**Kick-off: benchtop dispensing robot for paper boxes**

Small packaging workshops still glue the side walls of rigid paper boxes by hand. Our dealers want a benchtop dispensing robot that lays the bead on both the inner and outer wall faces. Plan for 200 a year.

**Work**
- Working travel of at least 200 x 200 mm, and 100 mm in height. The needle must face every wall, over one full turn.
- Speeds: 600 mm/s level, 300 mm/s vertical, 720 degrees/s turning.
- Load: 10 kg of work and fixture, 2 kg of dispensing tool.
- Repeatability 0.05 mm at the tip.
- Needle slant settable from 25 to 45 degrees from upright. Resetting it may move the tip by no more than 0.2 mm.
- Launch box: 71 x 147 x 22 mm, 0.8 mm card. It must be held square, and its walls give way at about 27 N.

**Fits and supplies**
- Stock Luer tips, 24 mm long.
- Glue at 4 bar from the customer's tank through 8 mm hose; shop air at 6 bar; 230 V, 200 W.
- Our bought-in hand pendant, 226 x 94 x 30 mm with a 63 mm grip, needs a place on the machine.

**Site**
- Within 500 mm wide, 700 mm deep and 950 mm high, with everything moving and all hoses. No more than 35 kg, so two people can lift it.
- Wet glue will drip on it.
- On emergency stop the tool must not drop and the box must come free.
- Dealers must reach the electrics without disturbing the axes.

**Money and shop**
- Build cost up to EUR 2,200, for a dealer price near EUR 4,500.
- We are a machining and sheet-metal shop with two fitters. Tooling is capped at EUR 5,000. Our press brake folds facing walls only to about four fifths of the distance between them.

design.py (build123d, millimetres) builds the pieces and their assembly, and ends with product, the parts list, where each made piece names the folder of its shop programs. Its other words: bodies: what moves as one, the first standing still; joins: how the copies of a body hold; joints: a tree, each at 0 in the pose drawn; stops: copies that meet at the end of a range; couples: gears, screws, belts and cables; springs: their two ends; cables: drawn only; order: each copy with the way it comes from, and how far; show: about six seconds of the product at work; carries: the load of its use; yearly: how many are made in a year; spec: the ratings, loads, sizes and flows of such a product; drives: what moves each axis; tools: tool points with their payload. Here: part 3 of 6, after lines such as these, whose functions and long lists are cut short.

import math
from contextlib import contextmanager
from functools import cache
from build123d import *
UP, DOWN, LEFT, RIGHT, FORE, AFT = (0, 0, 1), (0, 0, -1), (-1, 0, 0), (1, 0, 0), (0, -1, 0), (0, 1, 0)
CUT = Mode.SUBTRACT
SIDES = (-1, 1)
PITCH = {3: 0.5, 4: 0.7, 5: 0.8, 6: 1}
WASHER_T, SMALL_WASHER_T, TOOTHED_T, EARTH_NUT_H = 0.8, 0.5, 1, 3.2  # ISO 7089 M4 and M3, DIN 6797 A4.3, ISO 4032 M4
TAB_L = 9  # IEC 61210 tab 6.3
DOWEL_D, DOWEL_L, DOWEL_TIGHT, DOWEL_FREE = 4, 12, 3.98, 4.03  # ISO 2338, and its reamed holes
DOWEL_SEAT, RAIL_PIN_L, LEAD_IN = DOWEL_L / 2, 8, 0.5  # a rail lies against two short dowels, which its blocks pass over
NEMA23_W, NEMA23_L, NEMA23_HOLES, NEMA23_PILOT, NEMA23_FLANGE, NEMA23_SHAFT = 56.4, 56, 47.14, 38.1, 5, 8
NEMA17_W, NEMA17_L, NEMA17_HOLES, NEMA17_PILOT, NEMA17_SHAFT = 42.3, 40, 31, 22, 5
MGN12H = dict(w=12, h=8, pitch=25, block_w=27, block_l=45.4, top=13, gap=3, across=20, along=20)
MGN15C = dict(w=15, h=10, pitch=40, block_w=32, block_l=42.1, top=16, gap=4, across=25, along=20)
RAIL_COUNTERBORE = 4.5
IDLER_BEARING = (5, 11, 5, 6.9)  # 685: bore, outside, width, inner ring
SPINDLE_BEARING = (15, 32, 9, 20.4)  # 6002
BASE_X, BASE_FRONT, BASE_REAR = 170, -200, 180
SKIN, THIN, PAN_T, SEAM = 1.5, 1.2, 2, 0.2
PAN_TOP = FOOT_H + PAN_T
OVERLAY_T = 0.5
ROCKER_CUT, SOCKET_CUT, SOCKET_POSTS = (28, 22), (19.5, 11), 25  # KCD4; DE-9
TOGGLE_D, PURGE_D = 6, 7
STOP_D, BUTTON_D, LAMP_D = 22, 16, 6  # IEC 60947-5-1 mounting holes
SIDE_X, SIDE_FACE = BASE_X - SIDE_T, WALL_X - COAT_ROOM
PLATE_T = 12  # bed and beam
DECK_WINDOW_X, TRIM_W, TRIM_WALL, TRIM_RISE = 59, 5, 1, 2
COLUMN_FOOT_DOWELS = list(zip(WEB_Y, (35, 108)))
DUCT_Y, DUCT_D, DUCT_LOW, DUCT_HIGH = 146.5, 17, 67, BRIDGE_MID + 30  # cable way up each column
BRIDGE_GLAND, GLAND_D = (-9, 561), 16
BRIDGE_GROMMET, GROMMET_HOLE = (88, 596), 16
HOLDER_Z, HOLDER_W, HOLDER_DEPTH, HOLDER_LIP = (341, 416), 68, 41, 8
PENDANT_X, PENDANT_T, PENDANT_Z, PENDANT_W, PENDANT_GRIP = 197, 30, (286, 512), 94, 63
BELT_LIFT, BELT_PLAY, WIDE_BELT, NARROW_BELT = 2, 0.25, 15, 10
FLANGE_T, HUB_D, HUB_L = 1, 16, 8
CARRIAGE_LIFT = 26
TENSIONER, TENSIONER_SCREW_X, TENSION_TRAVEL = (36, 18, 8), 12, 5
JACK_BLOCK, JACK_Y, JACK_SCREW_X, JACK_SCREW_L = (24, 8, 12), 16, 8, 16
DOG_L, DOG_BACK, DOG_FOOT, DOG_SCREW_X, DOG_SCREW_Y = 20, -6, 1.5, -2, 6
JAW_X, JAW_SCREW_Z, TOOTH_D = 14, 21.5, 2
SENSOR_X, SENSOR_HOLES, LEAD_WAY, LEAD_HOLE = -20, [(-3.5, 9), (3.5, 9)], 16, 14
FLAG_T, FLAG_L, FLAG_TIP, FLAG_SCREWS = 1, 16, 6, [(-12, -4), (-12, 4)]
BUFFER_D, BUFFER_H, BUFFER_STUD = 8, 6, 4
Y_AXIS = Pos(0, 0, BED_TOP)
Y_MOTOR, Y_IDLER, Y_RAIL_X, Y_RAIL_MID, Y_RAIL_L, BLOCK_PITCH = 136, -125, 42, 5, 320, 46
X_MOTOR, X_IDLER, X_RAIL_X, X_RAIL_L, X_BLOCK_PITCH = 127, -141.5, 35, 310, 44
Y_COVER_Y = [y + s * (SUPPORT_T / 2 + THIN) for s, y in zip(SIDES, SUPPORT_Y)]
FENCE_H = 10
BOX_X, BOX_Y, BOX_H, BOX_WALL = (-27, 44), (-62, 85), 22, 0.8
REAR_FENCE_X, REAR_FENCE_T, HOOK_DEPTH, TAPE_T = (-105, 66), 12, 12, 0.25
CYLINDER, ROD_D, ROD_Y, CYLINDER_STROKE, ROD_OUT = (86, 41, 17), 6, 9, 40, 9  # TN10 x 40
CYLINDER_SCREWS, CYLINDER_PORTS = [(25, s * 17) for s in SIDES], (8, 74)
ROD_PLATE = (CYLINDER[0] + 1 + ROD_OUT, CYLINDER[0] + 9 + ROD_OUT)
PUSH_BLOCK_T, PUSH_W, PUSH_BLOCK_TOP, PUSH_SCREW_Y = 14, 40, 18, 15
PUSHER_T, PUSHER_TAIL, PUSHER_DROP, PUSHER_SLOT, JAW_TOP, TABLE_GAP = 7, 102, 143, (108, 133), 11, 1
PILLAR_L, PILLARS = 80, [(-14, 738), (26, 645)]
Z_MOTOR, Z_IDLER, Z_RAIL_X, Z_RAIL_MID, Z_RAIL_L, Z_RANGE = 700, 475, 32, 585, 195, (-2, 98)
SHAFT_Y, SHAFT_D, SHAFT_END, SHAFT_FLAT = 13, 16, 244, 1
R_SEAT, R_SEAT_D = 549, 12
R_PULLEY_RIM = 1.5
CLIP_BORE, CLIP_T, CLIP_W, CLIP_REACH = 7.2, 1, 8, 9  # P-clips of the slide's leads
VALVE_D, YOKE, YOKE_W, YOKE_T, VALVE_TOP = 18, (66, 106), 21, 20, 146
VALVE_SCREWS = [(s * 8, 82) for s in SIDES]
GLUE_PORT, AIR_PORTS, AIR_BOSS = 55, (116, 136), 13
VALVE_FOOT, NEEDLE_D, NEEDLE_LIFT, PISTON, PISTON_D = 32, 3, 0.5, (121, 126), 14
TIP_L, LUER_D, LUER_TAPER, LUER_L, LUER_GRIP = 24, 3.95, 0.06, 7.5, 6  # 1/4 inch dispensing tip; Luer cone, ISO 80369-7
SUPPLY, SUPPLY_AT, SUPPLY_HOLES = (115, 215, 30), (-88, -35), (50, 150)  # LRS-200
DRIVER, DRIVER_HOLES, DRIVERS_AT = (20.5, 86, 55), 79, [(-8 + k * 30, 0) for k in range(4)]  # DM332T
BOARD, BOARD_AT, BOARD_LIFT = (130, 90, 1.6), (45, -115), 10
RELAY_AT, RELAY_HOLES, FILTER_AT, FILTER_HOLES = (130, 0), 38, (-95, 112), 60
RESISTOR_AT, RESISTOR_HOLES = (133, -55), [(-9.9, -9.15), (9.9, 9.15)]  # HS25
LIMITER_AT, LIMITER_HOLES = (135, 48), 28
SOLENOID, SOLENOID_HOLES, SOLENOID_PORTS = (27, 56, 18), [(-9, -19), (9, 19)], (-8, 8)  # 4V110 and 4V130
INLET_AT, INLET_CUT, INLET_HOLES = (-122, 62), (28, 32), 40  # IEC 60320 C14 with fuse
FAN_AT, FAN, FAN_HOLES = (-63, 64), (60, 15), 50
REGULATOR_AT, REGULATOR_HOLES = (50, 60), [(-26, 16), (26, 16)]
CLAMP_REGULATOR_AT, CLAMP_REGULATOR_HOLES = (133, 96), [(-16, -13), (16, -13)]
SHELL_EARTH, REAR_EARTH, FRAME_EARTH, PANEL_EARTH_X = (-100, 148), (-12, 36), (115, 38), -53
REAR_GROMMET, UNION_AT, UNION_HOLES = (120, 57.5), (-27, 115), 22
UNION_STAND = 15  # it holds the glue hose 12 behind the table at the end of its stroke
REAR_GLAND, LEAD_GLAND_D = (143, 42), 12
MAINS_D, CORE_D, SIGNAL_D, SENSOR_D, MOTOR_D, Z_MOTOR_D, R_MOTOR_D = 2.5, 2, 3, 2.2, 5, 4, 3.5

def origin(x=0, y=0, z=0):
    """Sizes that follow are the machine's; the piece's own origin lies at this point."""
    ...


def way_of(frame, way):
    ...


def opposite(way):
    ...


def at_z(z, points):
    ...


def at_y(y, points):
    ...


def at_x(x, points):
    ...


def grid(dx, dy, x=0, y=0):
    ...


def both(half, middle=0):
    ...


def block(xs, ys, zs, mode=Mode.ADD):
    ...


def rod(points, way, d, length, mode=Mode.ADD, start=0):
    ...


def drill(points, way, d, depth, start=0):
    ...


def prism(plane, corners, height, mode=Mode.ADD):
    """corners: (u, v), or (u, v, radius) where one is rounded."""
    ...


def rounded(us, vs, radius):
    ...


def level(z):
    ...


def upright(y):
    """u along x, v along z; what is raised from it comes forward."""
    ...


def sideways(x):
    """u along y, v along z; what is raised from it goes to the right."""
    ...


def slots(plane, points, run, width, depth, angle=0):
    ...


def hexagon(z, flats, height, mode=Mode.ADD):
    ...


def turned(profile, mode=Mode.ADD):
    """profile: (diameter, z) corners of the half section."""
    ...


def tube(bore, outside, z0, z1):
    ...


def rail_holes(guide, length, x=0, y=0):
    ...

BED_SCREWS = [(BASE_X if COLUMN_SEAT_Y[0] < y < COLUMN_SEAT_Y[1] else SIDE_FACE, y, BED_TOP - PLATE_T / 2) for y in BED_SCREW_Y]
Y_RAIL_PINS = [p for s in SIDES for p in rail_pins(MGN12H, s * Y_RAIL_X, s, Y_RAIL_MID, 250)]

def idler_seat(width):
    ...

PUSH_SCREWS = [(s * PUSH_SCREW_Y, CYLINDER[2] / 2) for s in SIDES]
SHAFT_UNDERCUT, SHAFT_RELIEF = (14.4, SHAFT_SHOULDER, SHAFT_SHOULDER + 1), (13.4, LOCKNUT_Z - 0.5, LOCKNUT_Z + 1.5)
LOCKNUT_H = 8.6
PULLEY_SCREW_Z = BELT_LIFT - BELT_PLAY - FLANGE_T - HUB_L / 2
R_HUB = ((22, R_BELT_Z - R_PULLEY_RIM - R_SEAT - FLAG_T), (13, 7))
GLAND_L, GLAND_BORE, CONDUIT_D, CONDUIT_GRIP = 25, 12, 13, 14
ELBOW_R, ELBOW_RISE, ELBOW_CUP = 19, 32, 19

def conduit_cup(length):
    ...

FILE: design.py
@cache
def make_elbow_gland():
    """Its mouth looks along +x."""
    knee = ELBOW_RISE - ELBOW_R
    with BuildPart() as cup:
        turned(conduit_cup(ELBOW_CUP))
    with BuildPart() as part:
        with BuildSketch(level(knee)):
            Circle(GLAND_D / 2)
            Circle(GLAND_BORE / 2, mode=CUT)
        revolve(axis=Axis((ELBOW_R, 0, knee), AFT), revolution_arc=90)
        rod([(0, 0, -8)], UP, GLAND_D, 8 + knee)
        hexagon(0, 20, 5)
        drill([(0, 0, -8)], UP, GLAND_BORE, 8 + knee)
        add(Pos(ELBOW_R, 0, ELBOW_RISE) * Rot(0, 90, 0) * cup.part)
    return part.part


LEAD_GLAND_L = 20


@cache
def make_lead_gland():
    with BuildPart() as part:
        turned([(7, -8), (LEAD_GLAND_D, -8), (LEAD_GLAND_D, 9), (14, 9), (14, LEAD_GLAND_L - 4), (9, LEAD_GLAND_L), (3, LEAD_GLAND_L), (3, 10), (7, 10)])
        for z in (0, 8):
            hexagon(z, 15, 5)
        drill([(0, 0, 0)], UP, 7, 10)
        drill([(0, 0, 0)], UP, 3, LEAD_GLAND_L)
    return part.part


@cache
def make_cable_clip():
    """Its screw stands on the origin; its loop lies along y, toward +x."""
    middle = CLIP_T + CLIP_BORE / 2
    with BuildPart() as part:
        prism(level(0), [(-CLIP_W / 2, -CLIP_W / 2, 3), (CLIP_REACH, -CLIP_W / 2), (CLIP_REACH, CLIP_W / 2), (-CLIP_W / 2, CLIP_W / 2, 3)], 2 * CLIP_T)
        rod([(CLIP_REACH, -CLIP_W / 2, middle + 0.1)], AFT, CLIP_BORE + 2 * CLIP_T, CLIP_W)
        drill([(CLIP_REACH, -CLIP_W / 2, middle + 0.1)], AFT, CLIP_BORE, CLIP_W)
        drill([(0, 0, 0)], UP, 3.2, 2 * CLIP_T)
    return part.part


TIE_W, HOSE_TIE_D, TUBE_TIE_D, LEAD_PLUG_L = 3.6, 12.6, 8.4, 20


@cache
def make_cable_tie(bore):
    with BuildPart() as part:
        tube(bore, bore + 2, -TIE_W / 2, TIE_W / 2)
        block((bore / 2 + 0.3, bore / 2 + 4), both(2.5), both(TIE_W / 2 + 0.7))
    return part.part


@cache
def make_lead_plug():
    """Both halves, latched; the lead is drawn through them."""
    with BuildPart() as part:
        block(both(4.5), both(2.5), both(LEAD_PLUG_L / 2))
        block(both(1.5), (2.5, 4), (-2, 6))
        drill([(0, 0, -LEAD_PLUG_L / 2)], UP, SENSOR_D + 0.1, LEAD_PLUG_L)
    return part.part


TRIM_L = Y_COVER_Y[1] - Y_COVER_Y[0] - 2 * (THIN + SEAM)


@cache
def make_edge_trim():
    """The deck's edge lies on x = 0, its face on z = 0; it keeps what is spilt on the deck out of the base."""
    with BuildPart() as part:
        block((-TRIM_WALL, TRIM_W - TRIM_WALL), both(TRIM_L / 2), (-SKIN - TRIM_WALL, TRIM_RISE))
        block((0, TRIM_W), both(TRIM_L / 2), (-SKIN, 0), CUT)
    return part.part


@cache
def make_slip_tape():
    """At a friction of 0.2 the box slides along the fence to its hook; it would wedge at 0.42."""
    with BuildPart() as part, origin(BOX_X[1]):
        block((REAR_FENCE_X[0], BOX_X[1] - 6), (0, TAPE_T), (0, FENCE_H))
    return part.part


@cache
def make_grommet(t):
    with BuildPart() as part:
        turned([(12, -2), (18.5, -2), (18.5, 0), (GROMMET_HOLE, 0), (GROMMET_HOLE, t), (20, t), (20, t + 2), (12, t + 2)])
    return part.part


@cache
def make_cable_bush(hole, length):
    """The ribs that grip in the hole are left off."""
    with BuildPart() as part:
        turned([(hole - 2, -length), (hole, -length), (hole, 0), (hole + 3, 0), (hole + 3, 1), (hole - 1, 1), (hole - 2, 0.5)])
    return part.part


@cache
def make_ferrite():
    with BuildPart() as part:
        turned([(6, -16), (8, -16), (9, -13), (14, -12), (14, 12), (9, 13), (8, 16), (6, 16)])
    return part.part


# panel parts: the panel's face lies on z = 0
def terminals(points, z, length=7):
    for x, y in points:
        block(both(0.4, x), both(2, y), (z - length, z))


ROCKER_TABS, INLET_TABS = at_z(-18, grid(12, 11)), at_z(-18, [(-7, 0), (7, 0), (0, -8)])


@cache
def make_receptacle():
    with BuildPart() as part:
        block(both(1.9), both(3.6), (0, TAB_L))
        block(both(0.38), both(2), (0, TAB_L), CUT)
    return part.part


@cache
def make_stop_button():
    with BuildPart() as part:
        turned([(0, -34), (STOP_D - 1, -34), (STOP_D - 1, -16), (STOP_D, -16), (STOP_D, 0), (28, 0), (28, 4), (24, 7), (0, 7)])
        terminals(grid(10, 9), -34)
    return part.part


@cache
def make_mushroom():
    with BuildPart() as part:
        turned([(0, 7), (24, 7), (25, 13), (31, 15), (32, 17), (32, 23), (29, 25), (16, 26.5), (0, 27)])
    return part.part


@cache
def make_push_button():
    with BuildPart() as part:
        turned([(0, -24), (BUTTON_D - 1, -24), (BUTTON_D - 1, -12), (BUTTON_D, -12), (BUTTON_D, 0), (18, 0), (18, 8), (15, 8), (15, 6), (0, 6)])
        terminals([(-3, 0), (3, 0)], -24)
    return part.part


@cache
def make_button_cap():
    with BuildPart() as part:
        turned([(0, 6), (14.6, 6), (14.6, 10), (13, 11), (0, 11.3)])
    return part.part


@cache
def make_lamp():
    with BuildPart() as part:
        turned([(0, -14), (LAMP_D, -14), (LAMP_D, 0), (8, 0), (7, 3), (4, 3), (3, 5), (0, 5.5)])
        terminals([(-1.5, 0), (1.5, 0)], -14, 5)
    return part.part


@cache
def make_mains_switch():  # KCD4
    w, h = ROCKER_CUT
    with BuildPart() as part:
        block(both(15.5), both(12.5), (0, 2.5))
        block(both(w / 2 - 0.1), both(h / 2 - 0.1), (-18, 0))
        for s in SIDES:
            prism(upright(4), [(s * (w / 2 - 0.1), -8), (s * (w / 2 + 0.5), -OVERLAY_T - SKIN), (s * (w / 2 - 0.1), -OVERLAY_T - SKIN)], 8)  # catches
        terminals([tab[:2] for tab in ROCKER_TABS], ROCKER_TABS[0][2], TAB_L)
    return part.part


@cache
def make_rocker():
    with BuildPart() as part:
        prism(upright(9), [(-11, 2.5), (11, 2.5), (11, 3.5), (0, 4.5), (-10, 8)], 18)
    return part.part


@cache
def make_toggle_switch():  # MTS-102
    back = -OVERLAY_T - SKIN
    with BuildPart() as part:
        block(both(4), both(6.5), (back - 10, back))
        turned([(0, back), (TOGGLE_D, back), (TOGGLE_D, 6), (2.6, 6), (3.2, 15), (2, 16), (0, 16)])
        terminals([(-2, 0), (2, 0)], back - 10, 5)
    return part.part


@cache
def make_purge_button():  # PBS-110
    back = -OVERLAY_T - SKIN
    with BuildPart() as part:
        turned([(0, back - 11), (9.5, back - 11), (9.5, back), (PURGE_D, back), (PURGE_D, 4), (0, 4)])
        terminals([(-2, 0), (2, 0)], back - 11, 5)
    return part.part


@cache
def make_purge_cap():
    with BuildPart() as part:
        turned([(0, 4), (6, 4), (6, 9), (5, 10), (0, 10)])
    return part.part


D_SHELL, POST_H = [(-8.4, 4.1, 2), (8.4, 4.1, 2), (7, -4.1, 2), (-7, -4.1, 2)], 5  # DE-9
D_FLANGE = 1
D_EAR = D_FLANGE + POST_H + 8


@cache
def make_pendant_socket():
    with BuildPart() as part:
        prism(level(0), rounded(both(15.4), both(6.3), 1), D_FLANGE)
        prism(level(D_FLANGE), D_SHELL, POST_H)
        block(both(9.5), both(5.2), (-7, 0))
        drill([(x, 0, 0) for x in both(SOCKET_POSTS / 2)], UP, 3.2, D_FLANGE)
    return part.part


@cache
def make_jack_post():
    with BuildPart() as part:
        hexagon(0, 4.8, POST_H)
        rod([(0, 0, 0)], DOWN, 3, 6)
        drill([(0, 0, POST_H)], DOWN, 3, POST_H - 0.3)
    return part.part


@cache
def make_pendant_plug():
    face = D_FLANGE + POST_H
    with BuildPart() as part:
        prism(level(face), rounded(both(16.5), both(7.5), 2), D_EAR - face)
        prism(upright(7.5), [(-9, D_EAR), (9, D_EAR), (9, 32, 3), (5, 38), (-5, 38), (-9, 32, 3)], 15)
        rod([(0, 0, 38)], UP, 9, 8)
        prism(level(D_FLANGE + 0.5), rounded(both(9.2), both(4.9), 2), POST_H - 0.5)
        prism(level(D_FLANGE), D_SHELL, POST_H, CUT)
        drill([(x, 0, face) for x in both(SOCKET_POSTS / 2)], UP, 3.2, D_EAR - face)
    return part.part


@cache
def make_mains_inlet():
    with BuildPart() as part:
        prism(level(0), rounded(both(24), both(18), 5), 3)
        block(both(INLET_CUT[0] / 2 - 0.3), both(INLET_CUT[1] / 2 - 0.3), (-18, 0))
        block(both(12), (-14, 3), (-13, 3), CUT)
        block(both(11), (6, 14), (2, 3), CUT)  # fuse drawer
        for x, y in ((-7, -4), (0, -8), (7, -4)):
            block(both(1, x), both(2, y), (-13, 0))
        terminals([tab[:2] for tab in INLET_TABS], INLET_TABS[0][2], TAB_L)
        drill([(x, 0, 0) for x in both(INLET_HOLES / 2)], UP, 3.4, 3)
    return part.part


@cache
def make_fan():
    size, t = FAN
    with BuildPart() as part:
        prism(level(0), rounded(both(size / 2), both(size / 2), 4), t)
        drill([(0, 0, 0)], UP, size - 3, t)
        rod([(0, 0, 1)], UP, 26, t - 1)
        with PolarLocations(0, 4):
            block((0, size / 2 - 1), both(1.5), (t - 2, t))
        with PolarLocations(0, 7), Locations(Pos(20, 0, 6.5) * Rot(35, 0, 0)):
            block(both(7.5), both(6), both(0.5))
        drill(at_z(0, grid(FAN_HOLES, FAN_HOLES)), UP, 3.4, t)
    return part.part


TERMINAL_PITCH = 9.5


@cache
def make_power_supply():
    w, length, h = SUPPLY
    with BuildPart() as part:
        block(both(w / 2), both(length / 2), (0, h))
        block(both(w / 2 - 2), (length / 2 - 16, length / 2), (8, h), CUT)
        slots(level(h - 1), [(x, y) for x in (-28, 28) for y in range(-90, 80, 12)], 36, 5, 1)
        drill(at_z(0, grid(*SUPPLY_HOLES)), UP, 4, 5.5)
    return part.part


@cache
def make_supply_terminals():
    ys = (SUPPLY[1] / 2 - 16, SUPPLY[1] / 2)
    with BuildPart() as part:
        block(both(4.5 * TERMINAL_PITCH + 0.6), ys, (8, 18))
        for k in range(10):
            block(both(0.6, TERMINAL_PITCH * (k - 4.5)), ys, (18, 24))
    return part.part


@cache
def make_stepper_driver():
    w, length, h = DRIVER
    with BuildPart() as part:
        block(both(w / 2), both(length / 2), (0, 3))
        block(both(w / 2), both(length / 2 - 7.5), (3, h))
        for ys in ((-33, -13), (2, 33)):
            block((-2, 7), ys, (h, h + 4))  # signal plug, power and motor plug
        drill([(0, y, 0) for y in both(DRIVER_HOLES / 2)], UP, 3.5, 3)
    return part.part


@cache
def make_relay():
    with BuildPart() as part:
        block(both(10.5), both(RELAY_HOLES / 2 + 4), (0, 2))
        block(both(10.5), both(14), (2, 36))
        terminals([(x, y) for x in both(RELAY_TABS[0]) for y in RELAY_TABS[1]], RELAY_TABS[2], 6)
        drill([(0, y, 0) for y in both(RELAY_HOLES / 2)], UP, 3.5, 2)
    return part.part


FILTER_TABS, RELAY_TABS = at_z(29.5, grid(20, 28) + [(0, 0)]), (5, (-10, -4, 2, 10), 42)
RESISTOR_PINS = [(0, s * 24, 7) for s in SIDES]


@cache
def make_braking_resistor():
    with BuildPart() as part:
        block(both(7), both(13.65), (0, 14.8))
        for x, y in RESISTOR_HOLES:
            block(both(4.1, x), both(4.5, y), (0, 2))
        rod(RESISTOR_PINS[:1], AFT, 2, 2 * RESISTOR_PINS[1][1])
        drill(at_z(0, RESISTOR_HOLES), UP, 3.2, 2)
    return part.part


LIMITER_TERMINALS = [(4, y, 12) for y in both(5)]


@cache
def make_inrush_limiter():
    with BuildPart() as part:
        block(both(9), both(LIMITER_HOLES / 2 + 4), (0, 2))
        block(both(9), both(10), (2, LIMITER_TERMINALS[0][2]))
        rod([(-7, 0, 19)], RIGHT, 15, 4)  # thermistor
        drill([(0, y, 0) for y in both(LIMITER_HOLES / 2)], UP, 3.5, 2)
    return part.part


@cache
def make_mains_filter():
    with BuildPart() as part:
        block(both(FILTER_HOLES / 2 + 4), both(7), (0, 1))
        prism(level(0), rounded(both(24), both(21), 4), 28)
        drill([(x, 0, 0) for x in both(FILTER_HOLES / 2)], UP, 3.5, 1)
    return part.part


@cache
def make_filter_terminals():
    with BuildPart() as part:
        block(both(13), both(18), (28, FILTER_TABS[0][2]))
        terminals([tab[:2] for tab in FILTER_TABS], FILTER_TABS[0][2] + TAB_L, TAB_L)
    return part.part


# teach pendant: its back lies on x = 0
SHOULDER = HOLDER_Z[1] - (HOLDER_W / 2 - SKIN - PENDANT_GRIP / 2)
SCREEN, PENDANT_SEAM = (both(32), (450, 502)), 0.6

@cache
def make_pendant():
    (bottom, top), grip, wide = PENDANT_Z, PENDANT_GRIP / 2, PENDANT_W / 2
    half = [(grip, bottom, 6), (grip, SHOULDER), (wide, SHOULDER + wide - grip, 6), (wide, top, 7)]
    with BuildPart() as part, origin(z=bottom):
        prism(sideways(0), half + [(-y, *rest) for y, *rest in reversed(half)], PENDANT_T)
        seam = Pos((PENDANT_T - PENDANT_SEAM) / 2, 0, 0) * part.faces().sort_by(Axis.X)[0]  # between the two shells of its case
        chamfer(part.faces().sort_by(Axis.X)[-1].edges(), 2)
        add(extrude(seam - offset(seam, -PENDANT_SEAM, mode=Mode.PRIVATE), PENDANT_SEAM, dir=RIGHT, mode=Mode.PRIVATE).moved(Pos(0, 0, bottom)), mode=CUT)
        block((PENDANT_T - 1.5, PENDANT_T), *SCREEN, CUT)
        block((PENDANT_T - 1, PENDANT_T), both(grip - 4), (bottom + 8, SHOULDER + 12), CUT)
    return part.part


@cache
def make_pendant_screen():
    with BuildPart() as part, origin(z=PENDANT_Z[0]):
        block((PENDANT_T - 1.5, PENDANT_T - 0.5), *SCREEN)
    return part.part


@cache
def make_pendant_keypad():
    bottom = PENDANT_Z[0]
    with BuildPart() as part, origin(z=bottom):
        block((PENDANT_T - 1, PENDANT_T - 0.5), both(PENDANT_GRIP / 2 - 4), (bottom + 8, SHOULDER + 12))
        with Locations(sideways(PENDANT_T - 0.5).location * Pos(0, (bottom + SHOULDER + 20) / 2)), GridLocations(13.4, 13, 4, 10):
            block(both(5.3), both(5), (0, 1.5))
    return part.part


@cache
def make_pendant_boot():
    with BuildPart() as part:
        turned([(0, 0), (17, 0), (17, -8), (13, -9), (13, -14), (9, -22), (0, -22)])
    return part.part


# pneumatics
@cache
def make_cylinder():
    length, w, h = CYLINDER
    with BuildPart() as part:
        block((0, length), both(w / 2), (0, h))
        for s in SIDES:
            block((0, length), both(1.5, s * 3.5), (h - 2, h), CUT)  # grooves for switches
            block((0, length), (s * (w / 2 - 1), s * w / 2), (13, 15), CUT)
        tails = [(0, s * ROD_Y, h / 2) for s in SIDES]
        drill(tails, RIGHT, 12, 2.5)
        drill(tails, RIGHT, 7, 4)
        drill(tails, RIGHT, 10, CYLINDER_STROKE + 6, 6)
        drill(tails, RIGHT, ROD_D + 0.06, length - 6, 6)
        drill(at_z(0, CYLINDER_SCREWS), UP, 3.4, h)
        drill(at_z(h, CYLINDER_SCREWS), DOWN, 6, 3.5)
        for u in CYLINDER_PORTS:
            drill([(u, w / 2, h / 2)], FORE, 5, 5)
            drill([(u, w / 2, h / 2)], FORE, 1.5, w / 2 + ROD_Y)
    return part.part


@cache
def make_cylinder_rods():
    h, piston = CYLINDER[2], 6 + 6
    with BuildPart() as part:
        block(ROD_PLATE, both(PUSH_W / 2), (TABLE_GAP, h - TABLE_GAP))
        tails = [(piston + ROD_OUT, s * ROD_Y, h / 2) for s in SIDES]
        rod(tails, RIGHT, 9.94, 6, start=-6)
        rod(tails, RIGHT, ROD_D, ROD_PLATE[0] - piston - ROD_OUT)
        drill(at_x(ROD_PLATE[1], PUSH_SCREWS), LEFT, 3, ROD_PLATE[1] - ROD_PLATE[0])
    return part.part


AIR_ELBOW, GLUE_ELBOW = dict(thread=5, length=3.5, tube=4, body=9.5, rise=10, reach=15), dict(thread=9.7, length=5, tube=8, body=14, rise=18, reach=20)


def elbow(thread, length, tube, body, rise, reach):
    """Thread toward -z, tube along +x, with its release ring."""
    with BuildPart() as part:
        rod([(0, 0, 0)], DOWN, thread, length)
        hexagon(0, thread + 2.5, 3.5)
        rod([(0, 0, 3.5)], UP, body - 1.5, rise - 3.5)
        with Locations((0, 0, rise)):
            Sphere(body / 2 - 0.3)
        rod([(0, 0, rise)], RIGHT, body, reach - 3)
        rod([(0, 0, rise)], RIGHT, body - 2.5, reach)
        rod([(reach, 0, rise)], LEFT, body + 1, 2)
        drill([(0, 0, -length)], UP, thread / 2, length + rise)
        drill([(0, 0, rise)], RIGHT, tube - 1, reach)
        drill([(reach, 0, rise)], LEFT, tube, reach / 2)
    return part.part


@cache
def make_air_elbow():
    return elbow(**AIR_ELBOW)


@cache
def make_throttle_elbow():
    with BuildPart() as part:
        add(make_air_elbow())
        hexagon(AIR_ELBOW["rise"] + 3.5, 7, 4)  # lock nut
        turned([(0, 17), (3, 17), (3, 20), (6, 20), (6, 23), (5, 23.5), (0, 23.5)])  # needle with its knob
    return part.part


@cache
def make_glue_elbow():
    return elbow(**GLUE_ELBOW)


FITTING_L = 15


@cache
def make_fitting(thread, tube_d):
    """Straight push-in fitting."""
    with BuildPart() as part:
        hexagon(0, tube_d + 5, 5)
        turned([(0, -3.5), (thread, -3.5), (thread, 5), (tube_d + 4.5, 5), (tube_d + 4.5, FITTING_L), (0, FITTING_L)])
        drill([(0, 0, -3.5)], UP, 2.5, FITTING_L)
        drill([(0, 0, FITTING_L)], DOWN, tube_d, 9)
    return part.part


TEE_L, TEE_BRANCH = 30, 16


@cache
def make_run_tee():
    """Thread toward -z; one tube leaves along z, the other along +x."""
    with BuildPart() as part:
        rod([(0, 0, 0)], DOWN, 9.7, 5)
        hexagon(0, 14, 5)
        rod([(0, 0, 0)], UP, 12, TEE_L)
        rod([(0, 0, TEE_BRANCH)], RIGHT, 11, TEE_BRANCH)
        for mouth_at, way, length in (((0, 0, TEE_L), DOWN, TEE_L + 5), ((TEE_BRANCH, 0, TEE_BRANCH), LEFT, TEE_BRANCH)):
            drill([mouth_at], way, 4, length)
            drill([mouth_at], way, 6, 9)
    return part.part


SOLENOID_OUT = [(SOLENOID[0] / 2, y, SOLENOID[2] / 2) for y in SOLENOID_PORTS]
SOLENOID_IN = (-SOLENOID[0] / 2, 0, SOLENOID[2] / 2)
COIL_END = SOLENOID[1] / 2 + 44


def air_valve(coil_ends):
    w, length, h = SOLENOID
    with BuildPart() as part:
        block(both(w / 2), both(length / 2), (0, h))
        for s in coil_ends:
            block(both(w / 2 - 2), (s * length / 2, s * (length / 2 + 14)), (0.5, h - 0.5))
            prism(level(0.5), rounded(both(11), (s * (length / 2 + 14), s * COIL_END), 3), h - 1)  # coil
        drill(at_z(0, SOLENOID_HOLES), UP, 3.3, h)
        drill([(0, -20, h / 2)], AFT, 6, 40)  # spool bore
        for ports, way in ((SOLENOID_OUT, LEFT), ([SOLENOID_IN], RIGHT)):
            drill(ports, way, 5, 5)
            drill(ports, way, 2.5, w / 2)
        drill([(-w / 2, y, h / 2) for y in both(12)], RIGHT, 3, w / 2)  # exhausts
    return part.part


@cache
def make_solenoid_valve():
    return air_valve(SIDES[1:])


@cache
def make_clamp_valve():
    return air_valve(SIDES)


REGULATOR_PORTS, CLAMP_REGULATOR_PORTS = ([(s * half, 22, 0) for s in SIDES] for half in (20, 12))


@cache
def make_regulator():
    with BuildPart() as part:
        block(both(31), (0, 2), (-10, 21))
        prism(level(-17), rounded(both(20), (2, 42), 4), 34)
        with Locations((0, 22, 0)):
            turned([(0, -50), (8, -50), (8, -44), (30, -40), (32, -17), (30, 17), (30, 26), (27, 26), (26, 56), (0, 58)])  # bowl and knob
        rod([(0, 42, 0)], AFT, 12, 5)
        rod([(0, 47, 0)], AFT, 40, 16)  # gauge
        drill(at_y(0, REGULATOR_HOLES), AFT, 3.4, 2)
        drill(REGULATOR_PORTS[:1], RIGHT, 4, 40)
        for s, port in zip(SIDES, REGULATOR_PORTS):
            drill([port], (-s, 0, 0), 9.7, 6)  # G1/8
    return part.part


@cache
def make_clamp_regulator():
    with BuildPart() as part:
        block(both(20), (0, 2), (-17, 4))
        block(both(8), (2, 10), (-8, 4))
        prism(level(-11), rounded(both(12), both(12, 22), 3), 22)
        with Locations((0, 22, 0)):
            turned([(0, 11), (22, 11), (22, 19), (19, 19), (20, 21), (20, 35), (0, 36)])  # bonnet and sealed cap
        rod([(0, 34, 0)], AFT, 8, 4)
        rod([(0, 38, 0)], AFT, 26, 11)  # gauge
        drill(at_y(0, CLAMP_REGULATOR_HOLES), AFT, 3.4, 2)
        drill(CLAMP_REGULATOR_PORTS[:1], RIGHT, 2.5, 24)
        for s, port in zip(SIDES, CLAMP_REGULATOR_PORTS):
            drill([port], (-s, 0, 0), 5, 5)
    return part.part


UNION_Y, UNION_L = 8, 36


@cache
def make_glue_coupling():
    with BuildPart() as part:
        block(both(UNION_HOLES / 2 + 4), (0, 3), both(5))
        rod([(0, UNION_Y, -UNION_L / 2)], UP, 14, UNION_L)
        drill([(0, UNION_Y, -UNION_L / 2)], UP, 8, UNION_L)
        drill([(x, 0, 0) for x in both(UNION_HOLES / 2)], AFT, 3.3, 3)
    return part.part


# needle valve: z runs up its axis from the tip
AIR_ROOM, SEAT_Z, BORE_D, NOZZLE_THREAD, TIP_NUT_Z = (112, 141), 27, 7, 10, (9, 30)
LUER_Z = (TIP_L - LUER_GRIP, TIP_L - LUER_GRIP + LUER_L)
VALVE_PORTS = [(-AIR_BOSS, 0, z) for z in AIR_PORTS]


@cache
def make_valve_body():
    with BuildPart() as part:
        turned([(0, VALVE_FOOT), (VALVE_D - 2, VALVE_FOOT), (VALVE_D, VALVE_FOOT + 1), (VALVE_D, VALVE_TOP - 2), (VALVE_D - 4, VALVE_TOP), (0, VALVE_TOP)])
        prism(level(YOKE[0]), rounded(both(YOKE_W / 2), both(YOKE_T / 2), 0.8), YOKE[1] - YOKE[0])
        block(both(5.3), both(YOKE_T / 2), (YOKE[0] + 5, YOKE[1] - 5), CUT)
        block((-AIR_BOSS, 0), both(4.5), (AIR_PORTS[0] - 5, AIR_PORTS[1] + 5))
        rod([(-VALVE_D / 2, 0, GLUE_PORT)], RIGHT, 14, 4)
        drill([(0, 0, VALVE_FOOT)], UP, NOZZLE_THREAD, 6)
        drill([(0, 0, VALVE_FOOT)], UP, BORE_D, GLUE_PORT + 4 - VALVE_FOOT)
        drill([(0, 0, VALVE_FOOT)], UP, NEEDLE_D + 0.05, AIR_ROOM[0] - VALVE_FOOT)
        drill([(0, 0, AIR_ROOM[0])], UP, PISTON_D, AIR_ROOM[1] - AIR_ROOM[0])
        drill([(0, 0, AIR_ROOM[1])], UP, 4, VALVE_TOP - AIR_ROOM[1])
        drill([(-VALVE_D / 2, 0, GLUE_PORT)], RIGHT, GLUE_ELBOW["thread"], 5.5)  # G1/8
        drill([(-VALVE_D / 2, 0, GLUE_PORT)], RIGHT, 5, VALVE_D / 2)
        drill(VALVE_PORTS, RIGHT, 5, 4.5)
        drill(VALVE_PORTS, RIGHT, 2, AIR_BOSS)
        drill(at_y(-YOKE_T / 2, VALVE_SCREWS), AFT, 3.2, YOKE_T)
    return part.part


def on_luer(z):
    return LUER_D + LUER_TAPER * (z - LUER_Z[0]), z


@cache
def make_valve_nozzle():
    with BuildPart() as part:
        hexagon(TIP_NUT_Z[1] + 0.5, 13, VALVE_FOOT - TIP_NUT_Z[1] - 0.5)
        turned([(0, LUER_Z[0]), *map(on_luer, LUER_Z), (NOZZLE_THREAD, LUER_Z[1]), (NOZZLE_THREAD, VALVE_FOOT + 5), (0, VALVE_FOOT + 5)])
        turned([(0, 0), (1.2, 0), (1.2, SEAT_Z), (BORE_D, SEAT_Z + 2), (BORE_D, YOKE[0]), (0, YOKE[0])], CUT)
    return part.part


@cache
def make_valve_tip():
    with BuildPart() as part:
        turned([(0.8, 0), (1.4, 0), (1.4, 6.5), (3, 6.5), (5.2, 16), (6, TIP_L - 1), (7.8, TIP_L - 1), (7.8, TIP_L), on_luer(TIP_L), on_luer(TIP_L - LUER_L), (0.8, 12)])
    return part.part


@cache
def make_tip_nut():
    """It draws the tip's flange onto the cone."""
    (nose, top), flange = TIP_NUT_Z, TIP_L - 1
    with BuildPart() as part:
        hexagon(flange, 13, top - flange)
        turned([(0, nose), (6, nose), (12, flange - 1), (12, flange), (0, flange)])
        turned([(0, nose), (4.6, nose), (6.4, 17), (6.4, flange), (NOZZLE_THREAD, flange), (NOZZLE_THREAD, top), (0, top)], CUT)
    return part.part


@cache
def make_valve_needle():
    with BuildPart() as part:
        turned([(0, SEAT_Z - 0.6), (1.2, SEAT_Z), (NEEDLE_D, SEAT_Z + 3), (NEEDLE_D, PISTON[0]), (PISTON_D - 0.06, PISTON[0]), (PISTON_D - 0.06, PISTON[1]), (0, PISTON[1])])
        for z in (YOKE[0] + 5.5, YOKE[1] - 15):  # the nuts that couple needle and piston rod
            hexagon(z, 9, 9)
    return part.part


@cache
def make_valve_adjuster():
    """Its foot limits the needle's lift."""
    foot = PISTON[1] + NEEDLE_LIFT
    with BuildPart() as part:
        turned([(0, foot), (4, foot), (4, VALVE_TOP), (9, VALVE_TOP), (9, VALVE_TOP + 4), (4, VALVE_TOP + 4), (4, VALVE_TOP + 10), (8, VALVE_TOP + 10), (8, VALVE_TOP + 14), (0, VALVE_TOP + 14)])
    return part.part


@cache
def make_paper_box():
    with BuildPart() as part, origin(BOX_X[0], BOX_Y[0]):
        block(BOX_X, BOX_Y, (0, BOX_H))
        block(*([v - s * BOX_WALL for s, v in zip(SIDES, span)] for span in (BOX_X, BOX_Y)), (BOX_WALL, BOX_H), CUT)
    return part.part


# ================================================================ pieces
ALUMINIUM, SHEET_STEEL, TURNED_STEEL = "aluminium 6061-T6", "steel DC01", "free-cutting steel 11SMnPb30"
WHITE, BLUE, BLACK, ANODISED, ZINC = "#e4e8ec paint", "#1450be plastic", "black plastic", "aluminium", "zinc steel"
PIECES = {}


def made(material, finish, *names, **more):
    for name in names:
        PIECES[name] = {"folder": name.lower().replace(" ", "_"), "material": material, "finish": finish, **more}


def bought(name, sold_as, material=None, finish=None, grams=None, **more):
    given = {"material": material, "finish": finish, "grams": grams}
    PIECES[name] = {"bought": sold_as, **{k: v for k, v in given.items() if v}, **more}


def threads(d, points, way, length, male=False, pitch=None):
    return [{"male": male, "d": d, "pitch": pitch or PITCH[d], "from": list(p), "to": [a + length * b for a, b in zip(p, way)]} for p in points]


def shank(d, length, pitch=None, z=0):
    return threads(d, [(0, 0, z)], DOWN, length, True, pitch)


made(SHEET_STEEL, WHITE, "Base shell", "Pan", "Rear panel", "Front panel", "Y cover", "Bridge front", "Bridge back", "Motor box", "Head cover", "Head side", "Motor hood", "Hood side", "Pendant holder", "Column cap")
made("PC", BLUE, "Deck overlay", "Panel overlay")
made("aluminium 6063-T6", WHITE, "Left column", "Right column")
made(ALUMINIUM, ANODISED, "Left side member", "Right side member", "Foot block", "Bed", "Cover support", "Saddle", "Table", "Rear fence", "Side fence", "Pusher block", "Pusher", "Beam", "End block",
     "X carriage", "Head plate", "Head floor", "Z carriage", "Z stop", "Spindle housing", "Bearing cap", "R motor plate", "Tensioner", "Jack block", "Belt dog", "Wide jaw", "Narrow jaw",
     "Shaft clamp", "Arc", "Valve holder")
made(SHEET_STEEL, ZINC, "Home flag", "Z flag", "R flag", "Lower spring anchor", "Upper spring anchor")
made(TURNED_STEEL, "blackened steel", "Long stud", "Short stud", "Outer spacer")
made("steel C45", "chrome", "Tool shaft", threads=shank(SPINDLE_BEARING[0], R_SEAT - SHAFT_RELIEF[2], 1, R_SEAT - SHAFT_END))
made("acetal (POM)", BLACK, "Wiper bush")
made("spring steel", "steel", "Balance spring")
made("FR4", "green", "Controller board")

STEPPER_57, STEPPER_42 = "stepper motor NEMA 23 x 56, 1.2 N m, 2.8 A", "stepper motor NEMA 17 x 40, 0.4 N m, 1.5 A"
bought("Stepper 57", STEPPER_57, "steel", "black paint", 530)
bought("Rotor 57", STEPPER_57, "steel", "steel", 190)
BRAKE_STEPPER = STEPPER_57 + ", with power-off brake 0.8 N m, 24 V 5 W"
bought("Brake stepper", BRAKE_STEPPER, "steel", "black paint", 740)
bought("Brake stepper rotor", BRAKE_STEPPER, "steel", "steel", 210)
bought("Stepper 42", STEPPER_42, "steel", "black paint", 215, threads=threads(3, at_z(0, grid(NEMA17_HOLES, NEMA17_HOLES)), DOWN, 5))
bought("Rotor 42", STEPPER_42, "steel", "steel", 65)
for name, width in (("Wide pulley", WIDE_BELT), ("Narrow pulley", NARROW_BELT)):
    bought(name, f"timing pulley HTD 3M, 20 teeth, for a {width} belt, bore 8", "aluminium", ANODISED, threads=threads(4, [(HUB_D / 2, 0, PULLEY_SCREW_Z)], LEFT, (HUB_D - NEMA23_SHAFT) / 2))
for name, width in (("Wide idler", WIDE_BELT), ("Narrow idler", NARROW_BELT)):
    sold_as = f"toothed idler pulley on two ball bearings, HTD 3M, 20 teeth, for a {width} belt, bore 5"
    bought(name, sold_as, "aluminium", ANODISED)
    bought(f"{name} core", sold_as, "steel", "steel")
R_SCREW_Z = (-R_PULLEY_RIM - R_HUB[0][1] / 2, -0.5 - FLANGE_T - R_HUB[1][1] / 2)
bought("Shaft pulley", "timing pulley GT2, 60 teeth, bore 12", "aluminium", ANODISED, threads=threads(4, [(R_HUB[0][0] / 2, 0, R_SCREW_Z[0])], LEFT, (R_HUB[0][0] - R_SEAT_D) / 2))
bought("R motor pulley", "timing pulley GT2, 20 teeth, bore 5", "aluminium", ANODISED, threads=threads(3, [(R_HUB[1][0] / 2, 0, R_SCREW_Z[1])], LEFT, (R_HUB[1][0] - NEMA17_SHAFT) / 2))
for name, sold_as in (("Y belt", "582-3M-15"), ("X belt", "597-3M-15"), ("Z belt", "510-3M-10"), ("R belt", "146-GT2-6")):
    bought(name, "endless timing belt " + sold_as, "rubber", "black rubber")
for name, size, length in (("Y rail", 12, Y_RAIL_L), ("X rail", 15, X_RAIL_L), ("Z rail", 12, Z_RAIL_L)):
    bought(name, f"linear guide rail MGN{size} x {length}", "steel", "steel")
for name, size, guide, grams in (("Block 12", "MGN12H", MGN12H, 54), ("Block 15", "MGN15C", MGN15C, 59)):
    bought(name, f"recirculating ball guide block {size}", "steel", "steel", grams, threads=threads(3, at_z(guide["top"], grid(guide["across"], guide["along"])), DOWN, guide["gap"] + 0.8))
for name in ("Spindle inner ring", "Spindle outer ring"):
    bought(name, "BEARING 6002")
bought("Support ring", "support ring DIN 988 15 x 21 x 1.5", "steel", "steel")
bought("Wave spring", "nested wave spring 15.2 x 20, free height 2.7, 120 N at 1.5", "spring steel", "steel", 1)
bought("Locknut", "self-locking shaft nut GUK M15x1", "steel", ZINC, threads=threads(SPINDLE_BEARING[0], [(0, 0, 0)], UP, LOCKNUT_H, pitch=1))
bought("Buffer", "urethane buffer 8 x 6 with M3 stud", "rubber", "black rubber", threads=shank(3, BUFFER_STUD))
bought("Foot", "rubber foot 34 x 25 with steel washer", "rubber", "black rubber")
bought("Dowel", f"ISO2338 {DOWEL_D}x{DOWEL_L}")
bought("Rail pin", f"ISO2338 {DOWEL_D}x{RAIL_PIN_L}")
bought("Jack screw", f"ISO4017 M4x{JACK_SCREW_L}", finish=ZINC)
bought("Washer", "ISO7089 M4")
bought("Small washer", "ISO7089 M3")
bought("End washer", "thick washer DIN 7349 5.3 x 15 x 2", "steel", ZINC)
bought("Nut", "ISO4032 M3")
bought("Toothed washer", "toothed lock washer DIN 6797 A4.3", "steel", ZINC)
bought("Cable bush", f"ribbed cable bush for a {DUCT_D} hole, 16 long", "PA6", BLACK)
bought("Lead bush", f"ribbed cable bush for a {LEAD_HOLE} hole, {PLATE_T} long", "PA6", BLACK)
bought("Cable clip", "P-clip for a bundle of 7, M3", "PA6", BLACK)
bought("Hose tie", "cable tie 100 x 3.6", "PA6", "#e6e4dc plastic")
bought("Tube tie", "cable tie 100 x 3.6", "PA6", "#e6e4dc plastic")
bought("Lead plug", "keyed wire-to-wire connector JST SM, three ways", "PA6", BLACK)
bought("Edge trim", "edge trim with sealant for 1.5 sheet, cut to length", "PVC", "#d8dadc plastic")
bought("Slip tape", "self-adhesive PTFE glass tape 10 x 0.25, cut to length", "PTFE", "#c4c6c8 plastic")
bought("Earth bar", "earth bar 6 x 9, eight screw terminals", "brass", "brass")
bought("Receptacle", "fully insulated crimp receptacle 6.3", "PA6", "#2850c8 plastic")
bought("Earth nut", "ISO4032 M4")
bought("Earth stud", "STUD M4x12")
bought("Small clinch nut", "CLINCH M3")
bought("Standoff", f"STANDOFF M3x{BOARD_LIFT}")
for name, m, length in (("Pillar", 4, PILLAR_L), ("Short pillar", 3, UNION_STAND)):
    bought(name, f"hexagon pillar M{m} x {length}, male and female", "brass", "brass", threads=shank(m, 2 * m) + threads(m, [(0, 0, length)], DOWN, 2.5 * m))
bought("Gland", "conduit gland AD13, M16x1.5", "PA6", BLACK, threads=shank(GLAND_D, 8, 1.5))
bought("Elbow gland", "conduit gland AD13, curved 90 degrees, M16x1.5", "PA6", BLACK, threads=shank(GLAND_D, 8, 1.5))
bought("Lead gland", "cable gland M12x1.5 for 3 to 6.5", "PA6", BLACK, threads=shank(LEAD_GLAND_D, 8, 1.5))
bought("Grommet", f"rubber grommet for a {GROMMET_HOLE} hole in 1.5 sheet", "rubber", "black rubber")
bought("Pan grommet", f"rubber grommet for a {GROMMET_HOLE} hole in 2 sheet", "rubber", "black rubber")
bought("Ferrite", "moulded ferrite sleeve for a 6 cable", "PVC", BLACK)
PANEL_NUTS = {"Gland nut": (GLAND_D, 20, 5, 1.5), "Lead gland nut": (LEAD_GLAND_D, 17, 5, 1.5), "Stop nut": (STOP_D, 26, 5, 1), "Button nut": (BUTTON_D, 19, 3, 1), "Small nut": (TOGGLE_D, 8, 2, 0.75), "Purge nut": (PURGE_D, 10, 2, 0.75)}
for name, (d, _, height, pitch) in PANEL_NUTS.items():
    bought(name, f"panel nut M{d}x{pitch}", "brass", "chrome", threads=threads(d, [(0, 0, 0)], UP, height, pitch=pitch))

bought("Slot sensor", "slotted photo sensor, 5 gap, NPN, 24 V 15 mA", "PBT", BLACK)
bought("Work sensor", "photoelectric sensor, diffuse, NPN, 24 V 20 mA", "PBT", BLACK)
STOP, PUSH, MAINS = "emergency stop button 22 mm, two NC contacts, 250 V 3 A", "push button 16 mm, NO, 24 V 1 A", "lit rocker switch KCD4, two poles, 250 V 16 A"
bought("Stop button", STOP, "PA6", BLACK, threads=shank(STOP_D, 16, 1))
bought("Mushroom", STOP, "PA6", "#d8282c plastic")
bought("Stop legend", "legend ring 22 x 42", "PC", "#f0b414 plastic")
bought("Push button", PUSH, "PA6", BLACK, threads=shank(BUTTON_D, 12, 1))
bought("Start cap", PUSH, "PC", "#14a05a plastic")
bought("Reset cap", PUSH, "PC", "#e6b414 plastic")
bought("Lamp", "indicator LED 6 mm with resistor, 24 V 10 mA", "brass", "chrome", threads=shank(LAMP_D, 14, 0.75))
bought("Mains switch", MAINS, "PA6", BLACK)
bought("Rocker", MAINS, "PC", "#e0281e plastic")
bought("Toggle switch", "toggle switch MTS-102, 24 V 3 A", "brass", "chrome", 5, threads=shank(TOGGLE_D, 8, 0.75, 6))
bought("Purge button", "push button PBS-110, 24 V 1 A", "brass", "chrome", 4, threads=shank(PURGE_D, 6, 0.75, 4))
bought("Purge cap", "push button PBS-110, 24 V 1 A", "ABS", "#c8281e plastic")
bought("Pendant socket", "D-sub socket DE-9, solder cups", "PBT", "steel")
bought("Jack post", "D-sub jack post M3", "brass", "chrome", threads=shank(3, 6) + threads(3, [(0, 0, POST_H)], DOWN, POST_H - 0.3))
bought("Pendant plug", "D-sub plug DE-9, moulded", "PVC", BLACK)
PENDANT = "teach pendant with display and 40 keys, RS-232, 5 V 1 W"
bought("Pendant", PENDANT, "ABS", "#7d8188 plastic", 380)
bought("Pendant screen", PENDANT, "glass", "#8fa3b0 plastic")
bought("Pendant keypad", PENDANT, "silicone", "#8a7668 plastic")
bought("Pendant boot", PENDANT, "PVC", BLACK)
bought("Mains inlet", "mains inlet IEC C14 with slow fuse T 3.15 A 250 V", "PA6", BLACK)
FILTER, POWER = "mains filter 250 V 3 A", "enclosed power supply LRS-200-24, 230 V to 24 V 8.8 A"
bought("Mains filter", FILTER, "steel", "steel", 110)
bought("Filter terminals", FILTER, "PBT", BLACK)
bought("Supply terminals", POWER, "PBT", BLACK)
bought("Power supply", POWER, "aluminium", ANODISED, 660, threads=threads(4, at_z(0, grid(*SUPPLY_HOLES)), UP, 5.5))
bought("Stepper driver", "microstepping driver DM332T, 24 V, 3.2 A peak", "aluminium", "black paint", 120)
bought("Relay", "flange relay, two changeover contacts 15 A, 24 V coil 0.9 W", "PC", "#c8ccc8 plastic", 40)
bought("Inrush limiter", "NTC inrush limiter 2.5 ohm 8 A on a screw terminal block", "PA6", BLACK, 12)
bought("Braking resistor", "aluminium-housed resistor HS25, 2.2 ohm", "aluminium", "#b89a3c paint", 14)
bought("Fan", "fan 60 x 15, 24 V 1.5 W", "PBT", BLACK, 30)

AIR_CYLINDER, GLUE_VALVE, ELBOW = f"twin-rod air cylinder TN10x{CYLINDER_STROKE}", "needle dispensing valve with air cylinder, 6 bar", "push-in elbow M5, 4 tube"
bought("Cylinder", AIR_CYLINDER, "aluminium", "#8e9094 paint", threads=threads(5, [(u, CYLINDER[1] / 2, CYLINDER[2] / 2) for u in CYLINDER_PORTS], FORE, 5))
bought("Cylinder rods", AIR_CYLINDER, "steel", "blackened steel", threads=threads(3, at_x(ROD_PLATE[1], PUSH_SCREWS), LEFT, ROD_PLATE[1] - ROD_PLATE[0]))
bought("Air elbow", ELBOW, "PBT", BLACK, threads=shank(5, AIR_ELBOW["length"]))
bought("Throttle elbow", ELBOW + ", with throttle", "PBT", BLACK, threads=shank(5, AIR_ELBOW["length"]))
bought("Glue elbow", "push-in elbow G1/8, 8 tube", "PBT", "#2850c8 plastic", threads=shank(GLUE_ELBOW["thread"], GLUE_ELBOW["length"], 0.907))
for name, d, tube_d, pitch in (("Small fitting", 5, 4, 0.8), ("Supply fitting", 5, 6, 0.8), ("Regulator fitting", 9.7, 6, 0.907)):
    bought(name, f"push-in fitting {'M5' if d == 5 else 'G1/8'}, {tube_d} tube", "brass", "chrome", threads=shank(d, 3.5, pitch))
bought("Run tee", "push-in run tee G1/8, 6 tube", "PBT", BLACK, threads=shank(9.7, 5, 0.907))
for name, sold_as, grams in (("Solenoid valve", "5/2 solenoid valve 4V110-M5, 24 V 2.5 W", 120), ("Clamp valve", "5/3 solenoid valve 4V130E-M5, exhaust centre, two coils 24 V 2.5 W", 190)):
    bought(name, sold_as, "aluminium", "#b4b8bc paint", grams, threads=threads(5, SOLENOID_OUT, LEFT, 5) + threads(5, [SOLENOID_IN], RIGHT, 5))
bought("Clamp regulator", "miniature relieving air regulator with gauge, M5, preset to 1.6 bar under a sealed cap", "aluminium", "black paint", 80, threads=[t for s, port in zip(SIDES, CLAMP_REGULATOR_PORTS) for t in threads(5, [port], (-s, 0, 0), 5)])
bought("Regulator", "air filter regulator with gauge, G1/8, 0.5 to 8 bar", "aluminium", "black paint", 230, threads=[t for s, port in zip(SIDES, REGULATOR_PORTS) for t in threads(9.7, [port], (-s, 0, 0), 6, pitch=0.907)])
bought("Glue coupling", "push-in union with lugs, 8 tube", "PBT", "#2850c8 plastic")
bought("Valve body", GLUE_VALVE, "aluminium", "#101012 paint", threads=threads(5, VALVE_PORTS, RIGHT, 4.5) + threads(GLUE_ELBOW["thread"], [(-VALVE_D / 2, 0, GLUE_PORT)], RIGHT, 5.5, pitch=0.907)
       + threads(NOZZLE_THREAD, [(0, 0, VALVE_FOOT)], UP, 6, pitch=1) + threads(4, [(0, 0, VALVE_TOP)], DOWN, VALVE_TOP - AIR_ROOM[1], pitch=0.5))
bought("Valve needle", GLUE_VALVE, "stainless steel 304", "chrome")
bought("Valve adjuster", "stroke adjusting screw M4x0.5 with locknut", "stainless steel 304", "chrome", threads=shank(4, 19, 0.5, VALVE_TOP))
bought("Valve nozzle", "valve seat with Luer cone, M10x1", "stainless steel 304", "chrome", threads=shank(NOZZLE_THREAD, 5, 1, VALVE_FOOT + 5) + shank(NOZZLE_THREAD, TIP_NUT_Z[1] + 0.5 - LUER_Z[1], 1, TIP_NUT_Z[1] + 0.5))
bought("Valve tip", "dispensing tip 17 G x 1/4 inch with Luer hub", "stainless steel 304", "chrome")
bought("Tip nut", "tip retaining nut M10x1", "stainless steel 304", "chrome", threads=threads(NOZZLE_THREAD, [(0, 0, TIP_NUT_Z[1])], DOWN, TIP_NUT_Z[1] - TIP_L, pitch=1))
bought("Paper box", "paper box 71 x 147 x 22", "card", "#dcdcf0 paint", prop=True)


# ================================================================ places, in the order of assembly
# The short button screws clamp sheet and stretch too little to keep their preload: they are bought with a nylon patch on the thread, which is dry and does the overlay no harm.
# The other screws on what moves or turns, set screws and nuts are locked with medium threadlocker; those of the tilt, the rear fence and the pusher stay dry.
PATCH, PATCHED_UP_TO = " with nylon patch DIN 267-28", 10
PLACES, JOINS, STEPS = {}, [], [[]]
BODIES = {"frame": []}
SCREW_KINDS = {"cap": ("Cap screw", "ISO4762"), "button": ("Button screw", "ISO7380"), "flat": ("Countersunk screw", "ISO10642"), "set": ("Set screw", "ISO4026")}
WORLD = Location()


def copies(piece, body, *places):
    """Lists copies of a piece on a body, and gives their names."""
    known = PLACES.setdefault(piece, [])
    names = [f"{piece}-{len(known) + k + 1}" for k in range(len(places))]
    known += places
    BODIES.setdefault(body, []).extend(names)
    return names


def put(names, way=None, travel=60, beyond=None):
    """beyond: the rest of its way out, where that isn't straight."""
    way_in = {"path": [[travel * v for v in way], list(beyond)]} if beyond else {"from": list(way), "travel": travel} if way else {}
    STEPS[-1].append({"put": names, **way_in})
    return names


def fit(piece, body, place, way=None, travel=60, beyond=None):
    return put(copies(piece, body, *(place if isinstance(place, list) else [place])), way, travel, beyond)


def wind(piece, body, place):
    names = copies(piece, body, place)
    STEPS[-1].append({"put": names, "in_place": "wound"})
    return names[0]


@contextmanager
def group(name, way, travel=100, beyond=None):
    STEPS.append([])
    yield
    steps = STEPS.pop()
    STEPS[-1].append({"group": name, "steps": steps})
    put(["@" + name], way, travel, beyond)


def seats(frame, points, out):
    return [frame * Plane(p, z_dir=out).location for p in points]


def screws(kind, m, length, body, frame, points, way, finish=ZINC, beyond=None):
    """Screws that bear on these points and go in that way."""
    word, standard = SCREW_KINDS[kind]
    piece = f"{word} M{m}x{length}"
    bought(piece, f"{standard} M{m}x{length}" + PATCH * (kind == "button" and length <= PATCHED_UP_TO), finish=finish)
    return fit(piece, body, seats(frame, points, opposite(way)), way_of(frame, opposite(way)), length + (10 if beyond else 3), beyond)


def washered_screws(kind, length, body, frame, points, way):
    out = opposite(way)
    fit("Washer", body, seats(frame, points, out), way_of(frame, out), 10)
    return screws(kind, 4, length, body, frame, [Vector(p) + Vector(out) * WASHER_T for p in points], way)


def join(names, others, how):
    JOINS.extend([name, other, how] for name, other in zip(names, others * len(names) if len(others) == 1 else others))


def dowels(body, frame, points, out, host, piece="Dowel"):
    """Pressed into the host's face at these points."""
    places = [place * Pos(0, 0, -DOWEL_SEAT) for place in seats(frame, points, out)]
    join(fit(piece, body, places, way_of(frame, out), DOWEL_SEAT + 4), host, "press")


def clinch_nuts(sheet, points, out):
    join(fit("Small clinch nut", "frame", seats(WORLD, points, out), out, 8), sheet, "press")  # clinched into the sheet


def receptacles(unit, frame, tabs, out):
    places = [frame * Plane(tab, x_dir=RIGHT, z_dir=out).location for tab in tabs]
    join(fit("Receptacle", "frame", places, way_of(frame, out), TAB_L + 2), unit, "press")  # pushed on the tab, which its sprung jaws grip


def cable_bush(piece, body, place, seat, travel=20, beyond=None):
    join(fit(piece, body, place, way_of(place, UP), travel, beyond), seat, "press")


def cable_clip(body, place, length):
    fit("Cable clip", body, place, way_of(place, UP), 15)
    screws("button", 3, length, body, place, [(0, 0, 2 * CLIP_T)], DOWN)
    return place * Pos(CLIP_REACH, 0, CLIP_T + CLIP_BORE / 2 + 0.1)


def buffers(body, frame, points, out):
    return fit("Buffer", body, seats(frame, points, out), way_of(frame, out), 8)


def slot_sensor(body, place):
    fit("Slot sensor", body, place, way_of(place, UP), 20)
    screws("button", 3, 8, body, place, at_z(3, SENSOR_HOLES), DOWN)


def guide_rail(piece, body, axis, guide, length, xs, y, screw_l):
    fit(piece, body, [axis * Pos(x, y, 0) for x in xs], way_of(axis, UP), 30)
    screws("cap", 3, screw_l, body, axis, at_z(guide["h"] - RAIL_COUNTERBORE, [p for x in xs for p in rail_holes(guide, length, x, y)]), DOWN)


def guide_blocks(piece, body, axis, xs, y, pitch):
    for s in reversed(SIDES):
        fit(piece, body, [axis * Pos(x, y + s * pitch / 2, 0) for x in xs], way_of(axis, FORE), 260)


DRIVE_PARTS = {}


def belt_drive(name, body, axis, motor, idler_y, t, wide, brake=False):
    """Motor with its pulley, tensioner with its idler, and the belt."""
    out, back, width = way_of(axis, UP), way_of(axis, DOWN), WIDE_BELT if wide else NARROW_BELT
    at_motor, at_idler = axis * Pos(0, motor, 0), axis * Pos(0, idler_y, 0)
    case, shaft = ("Brake stepper", "Brake stepper rotor") if brake else ("Stepper 57", "Rotor 57")
    with group(f"{name} motor", back, 60):
        unit = put(copies(case, body, at_motor * Pos(0, 0, -t)) + copies(shaft, f"{name} rotor", at_motor * Pos(0, 0, -t)))
        wheel = fit("Wide pulley" if wide else "Narrow pulley", f"{name} rotor", at_motor, out, 40)
        screws("set", 4, 4, f"{name} rotor", at_motor, [(NEMA23_SHAFT / 2 - 0.5 + 4, 0, PULLEY_SCREW_Z)], LEFT)
    screws("cap", 4, 14, body, at_motor, at_z(-t - NEMA23_FLANGE, grid(NEMA23_HOLES, NEMA23_HOLES)), UP)
    behind = at_idler * Pos(0, 0, -t) * Rot(0, 180, 0)
    with group(f"{name} tensioner", back, 45):
        slide = fit("Tensioner", body, behind)
        pin = fit("Long stud" if wide else "Short stud", body, at_idler, out, 20)
    join(pin, slide, "glue")  # retaining compound
    washered_screws("button", 16, body, behind, [(s * TENSIONER_SCREW_X, 0, TENSIONER[2]) for s in SIDES], DOWN)
    idler = "Wide idler" if wide else "Narrow idler"
    roller = put(copies(idler, f"{name} idler", at_idler) + copies(f"{idler} core", body, at_idler * Pos(0, 0, idler_seat(width))), out, 30)
    on_stud = at_idler * Pos(0, 0, idler_seat(width) + 2 * IDLER_BEARING[2])
    fit("Small washer", body, on_stud, out, 15)
    screws("button", 3, 6, body, on_stud, [(0, 0, SMALL_WASHER_T)], DOWN)
    belt = wind(f"{name.upper()} belt", body, at_idler * Pos(0, 0, BELT_LIFT))
    jack = behind * Pos(0, JACK_Y, 0)
    fit("Jack block", body, jack, back, 20)
    screws("cap", 3, 20, body, jack, [(s * JACK_SCREW_X, 0, JACK_BLOCK[2]) for s in SIDES], DOWN)
    fit("Jack screw", body, seats(behind, [(0, TENSIONER[1] / 2 + JACK_SCREW_L, JACK_BLOCK[2] / 2)], AFT), way_of(behind, AFT), JACK_SCREW_L)
    DRIVE_PARTS[name] = dict(motor=unit, brake=brake, pulley=wheel[0], idler=roller[0], belt=belt, on=body, axis=axis, motor_at=at_motor, idler_at=at_idler)


def belt_clamp(name, body, place):
    DRIVE_PARTS[name]["clamp"] = fit("Belt dog", body, place, way_of(place, UP), 40)[0]
    fit("Wide jaw", body, place, way_of(place, UP), 40)
    screws("cap", 3, 10, body, place, [(JAW_X, y, JAW_SCREW_Z) for y in both(DOG_SCREW_Y)], LEFT)


def home_flag(body, place):
    fit("Home flag", body, place * Pos(SENSOR_X - FLAG_T / 2, 0, CARRIAGE_LIFT), way_of(place, DOWN), 30)
    screws("button", 3, 6, body, place, at_z(CARRIAGE_LIFT - FLAG_T, FLAG_SCREWS), UP)


def dog_screws(body, place):
    screws("cap", 3, 10, body, place, [(DOG_SCREW_X, y, CARRIAGE_LIFT + 4.5) for y in both(DOG_SCREW_Y)], DOWN)


def panel_nut(piece, body, place):
    fit(piece, body, place, way_of(place, UP), 45)


def gland(piece, nut, body, place, t):
    fit(piece, body, place, way_of(place, UP), 20)
    fit(nut, body, place * Pos(0, 0, -t) * Rot(180, 0, 0), way_of(place, DOWN), 12)


def grommet(piece, place, sheet):
    join(fit(piece, "frame", place, way_of(place, UP), 15), sheet, "snap")


def earth_stud(place, sheet, t, wires=1):
    """The sheet is masked round it; each wire has a nut of its own."""
    join(fit("Earth stud", "frame", place, way_of(place, DOWN), 15), sheet, "press")  # clinched into the sheet
    for k in range(wires):
        lug = place * Pos(0, 0, t + k * (TOOTHED_T + EARTH_NUT_H))
        fit("Toothed washer", "frame", lug, way_of(place, UP), 15)
        fit("Earth nut", "frame", lug * Pos(0, 0, TOOTHED_T), way_of(place, UP), 15)


def elbow_mouth(place):
    return place * Pos(AIR_ELBOW["reach"], 0, AIR_ELBOW["rise"]) * Rot(0, 90, 0)


def air_elbow(body, place, piece="Air elbow"):
    """Gives the frame of its mouth."""
    fit(piece, body, place, way_of(place, UP), 12)
    return elbow_mouth(place)


VALVE_INLET = Plane(SOLENOID_IN, x_dir=UP, z_dir=LEFT).location


def solenoid(piece, place, inlet, out):
    """out: its face that looks away from the sheet."""
    with group(piece.lower(), way_of(place, out), 40):
        fit(piece, "frame", place)
        fit("Small fitting", "frame", seats(place, SOLENOID_OUT, RIGHT), way_of(place, RIGHT), 10)
        fit(inlet, "frame", place * VALVE_INLET, way_of(place, LEFT), 10)
    screws("cap", 3, 22, "frame", place, at_z(SOLENOID[2] * (out == UP), SOLENOID_HOLES), opposite(out))


# ---- bed and Y drive
bed = fit("Bed", "frame", Y_AXIS)
dowels("frame", Y_AXIS, at_z(0, Y_RAIL_PINS), UP, bed, "Rail pin")
for s, piece in zip(SIDES, ("Left side member", "Right side member")):
    member = fit(piece, "frame", Pos(s * SIDE_X, 0, PAN_TOP), (s, 0, 0), 30)
    screws("flat", 6, 20, "frame", WORLD, [(s * x, y, z) for x, y, z in BED_SCREWS], (-s, 0, 0))
    dowels("frame", WORLD, at_x(s * BASE_X, COLUMN_FOOT_DOWELS), (s, 0, 0), member)

fit("Toothed washer", "frame", seats(WORLD, at_x(-SIDE_X, [FRAME_EARTH]), RIGHT), RIGHT, 10)
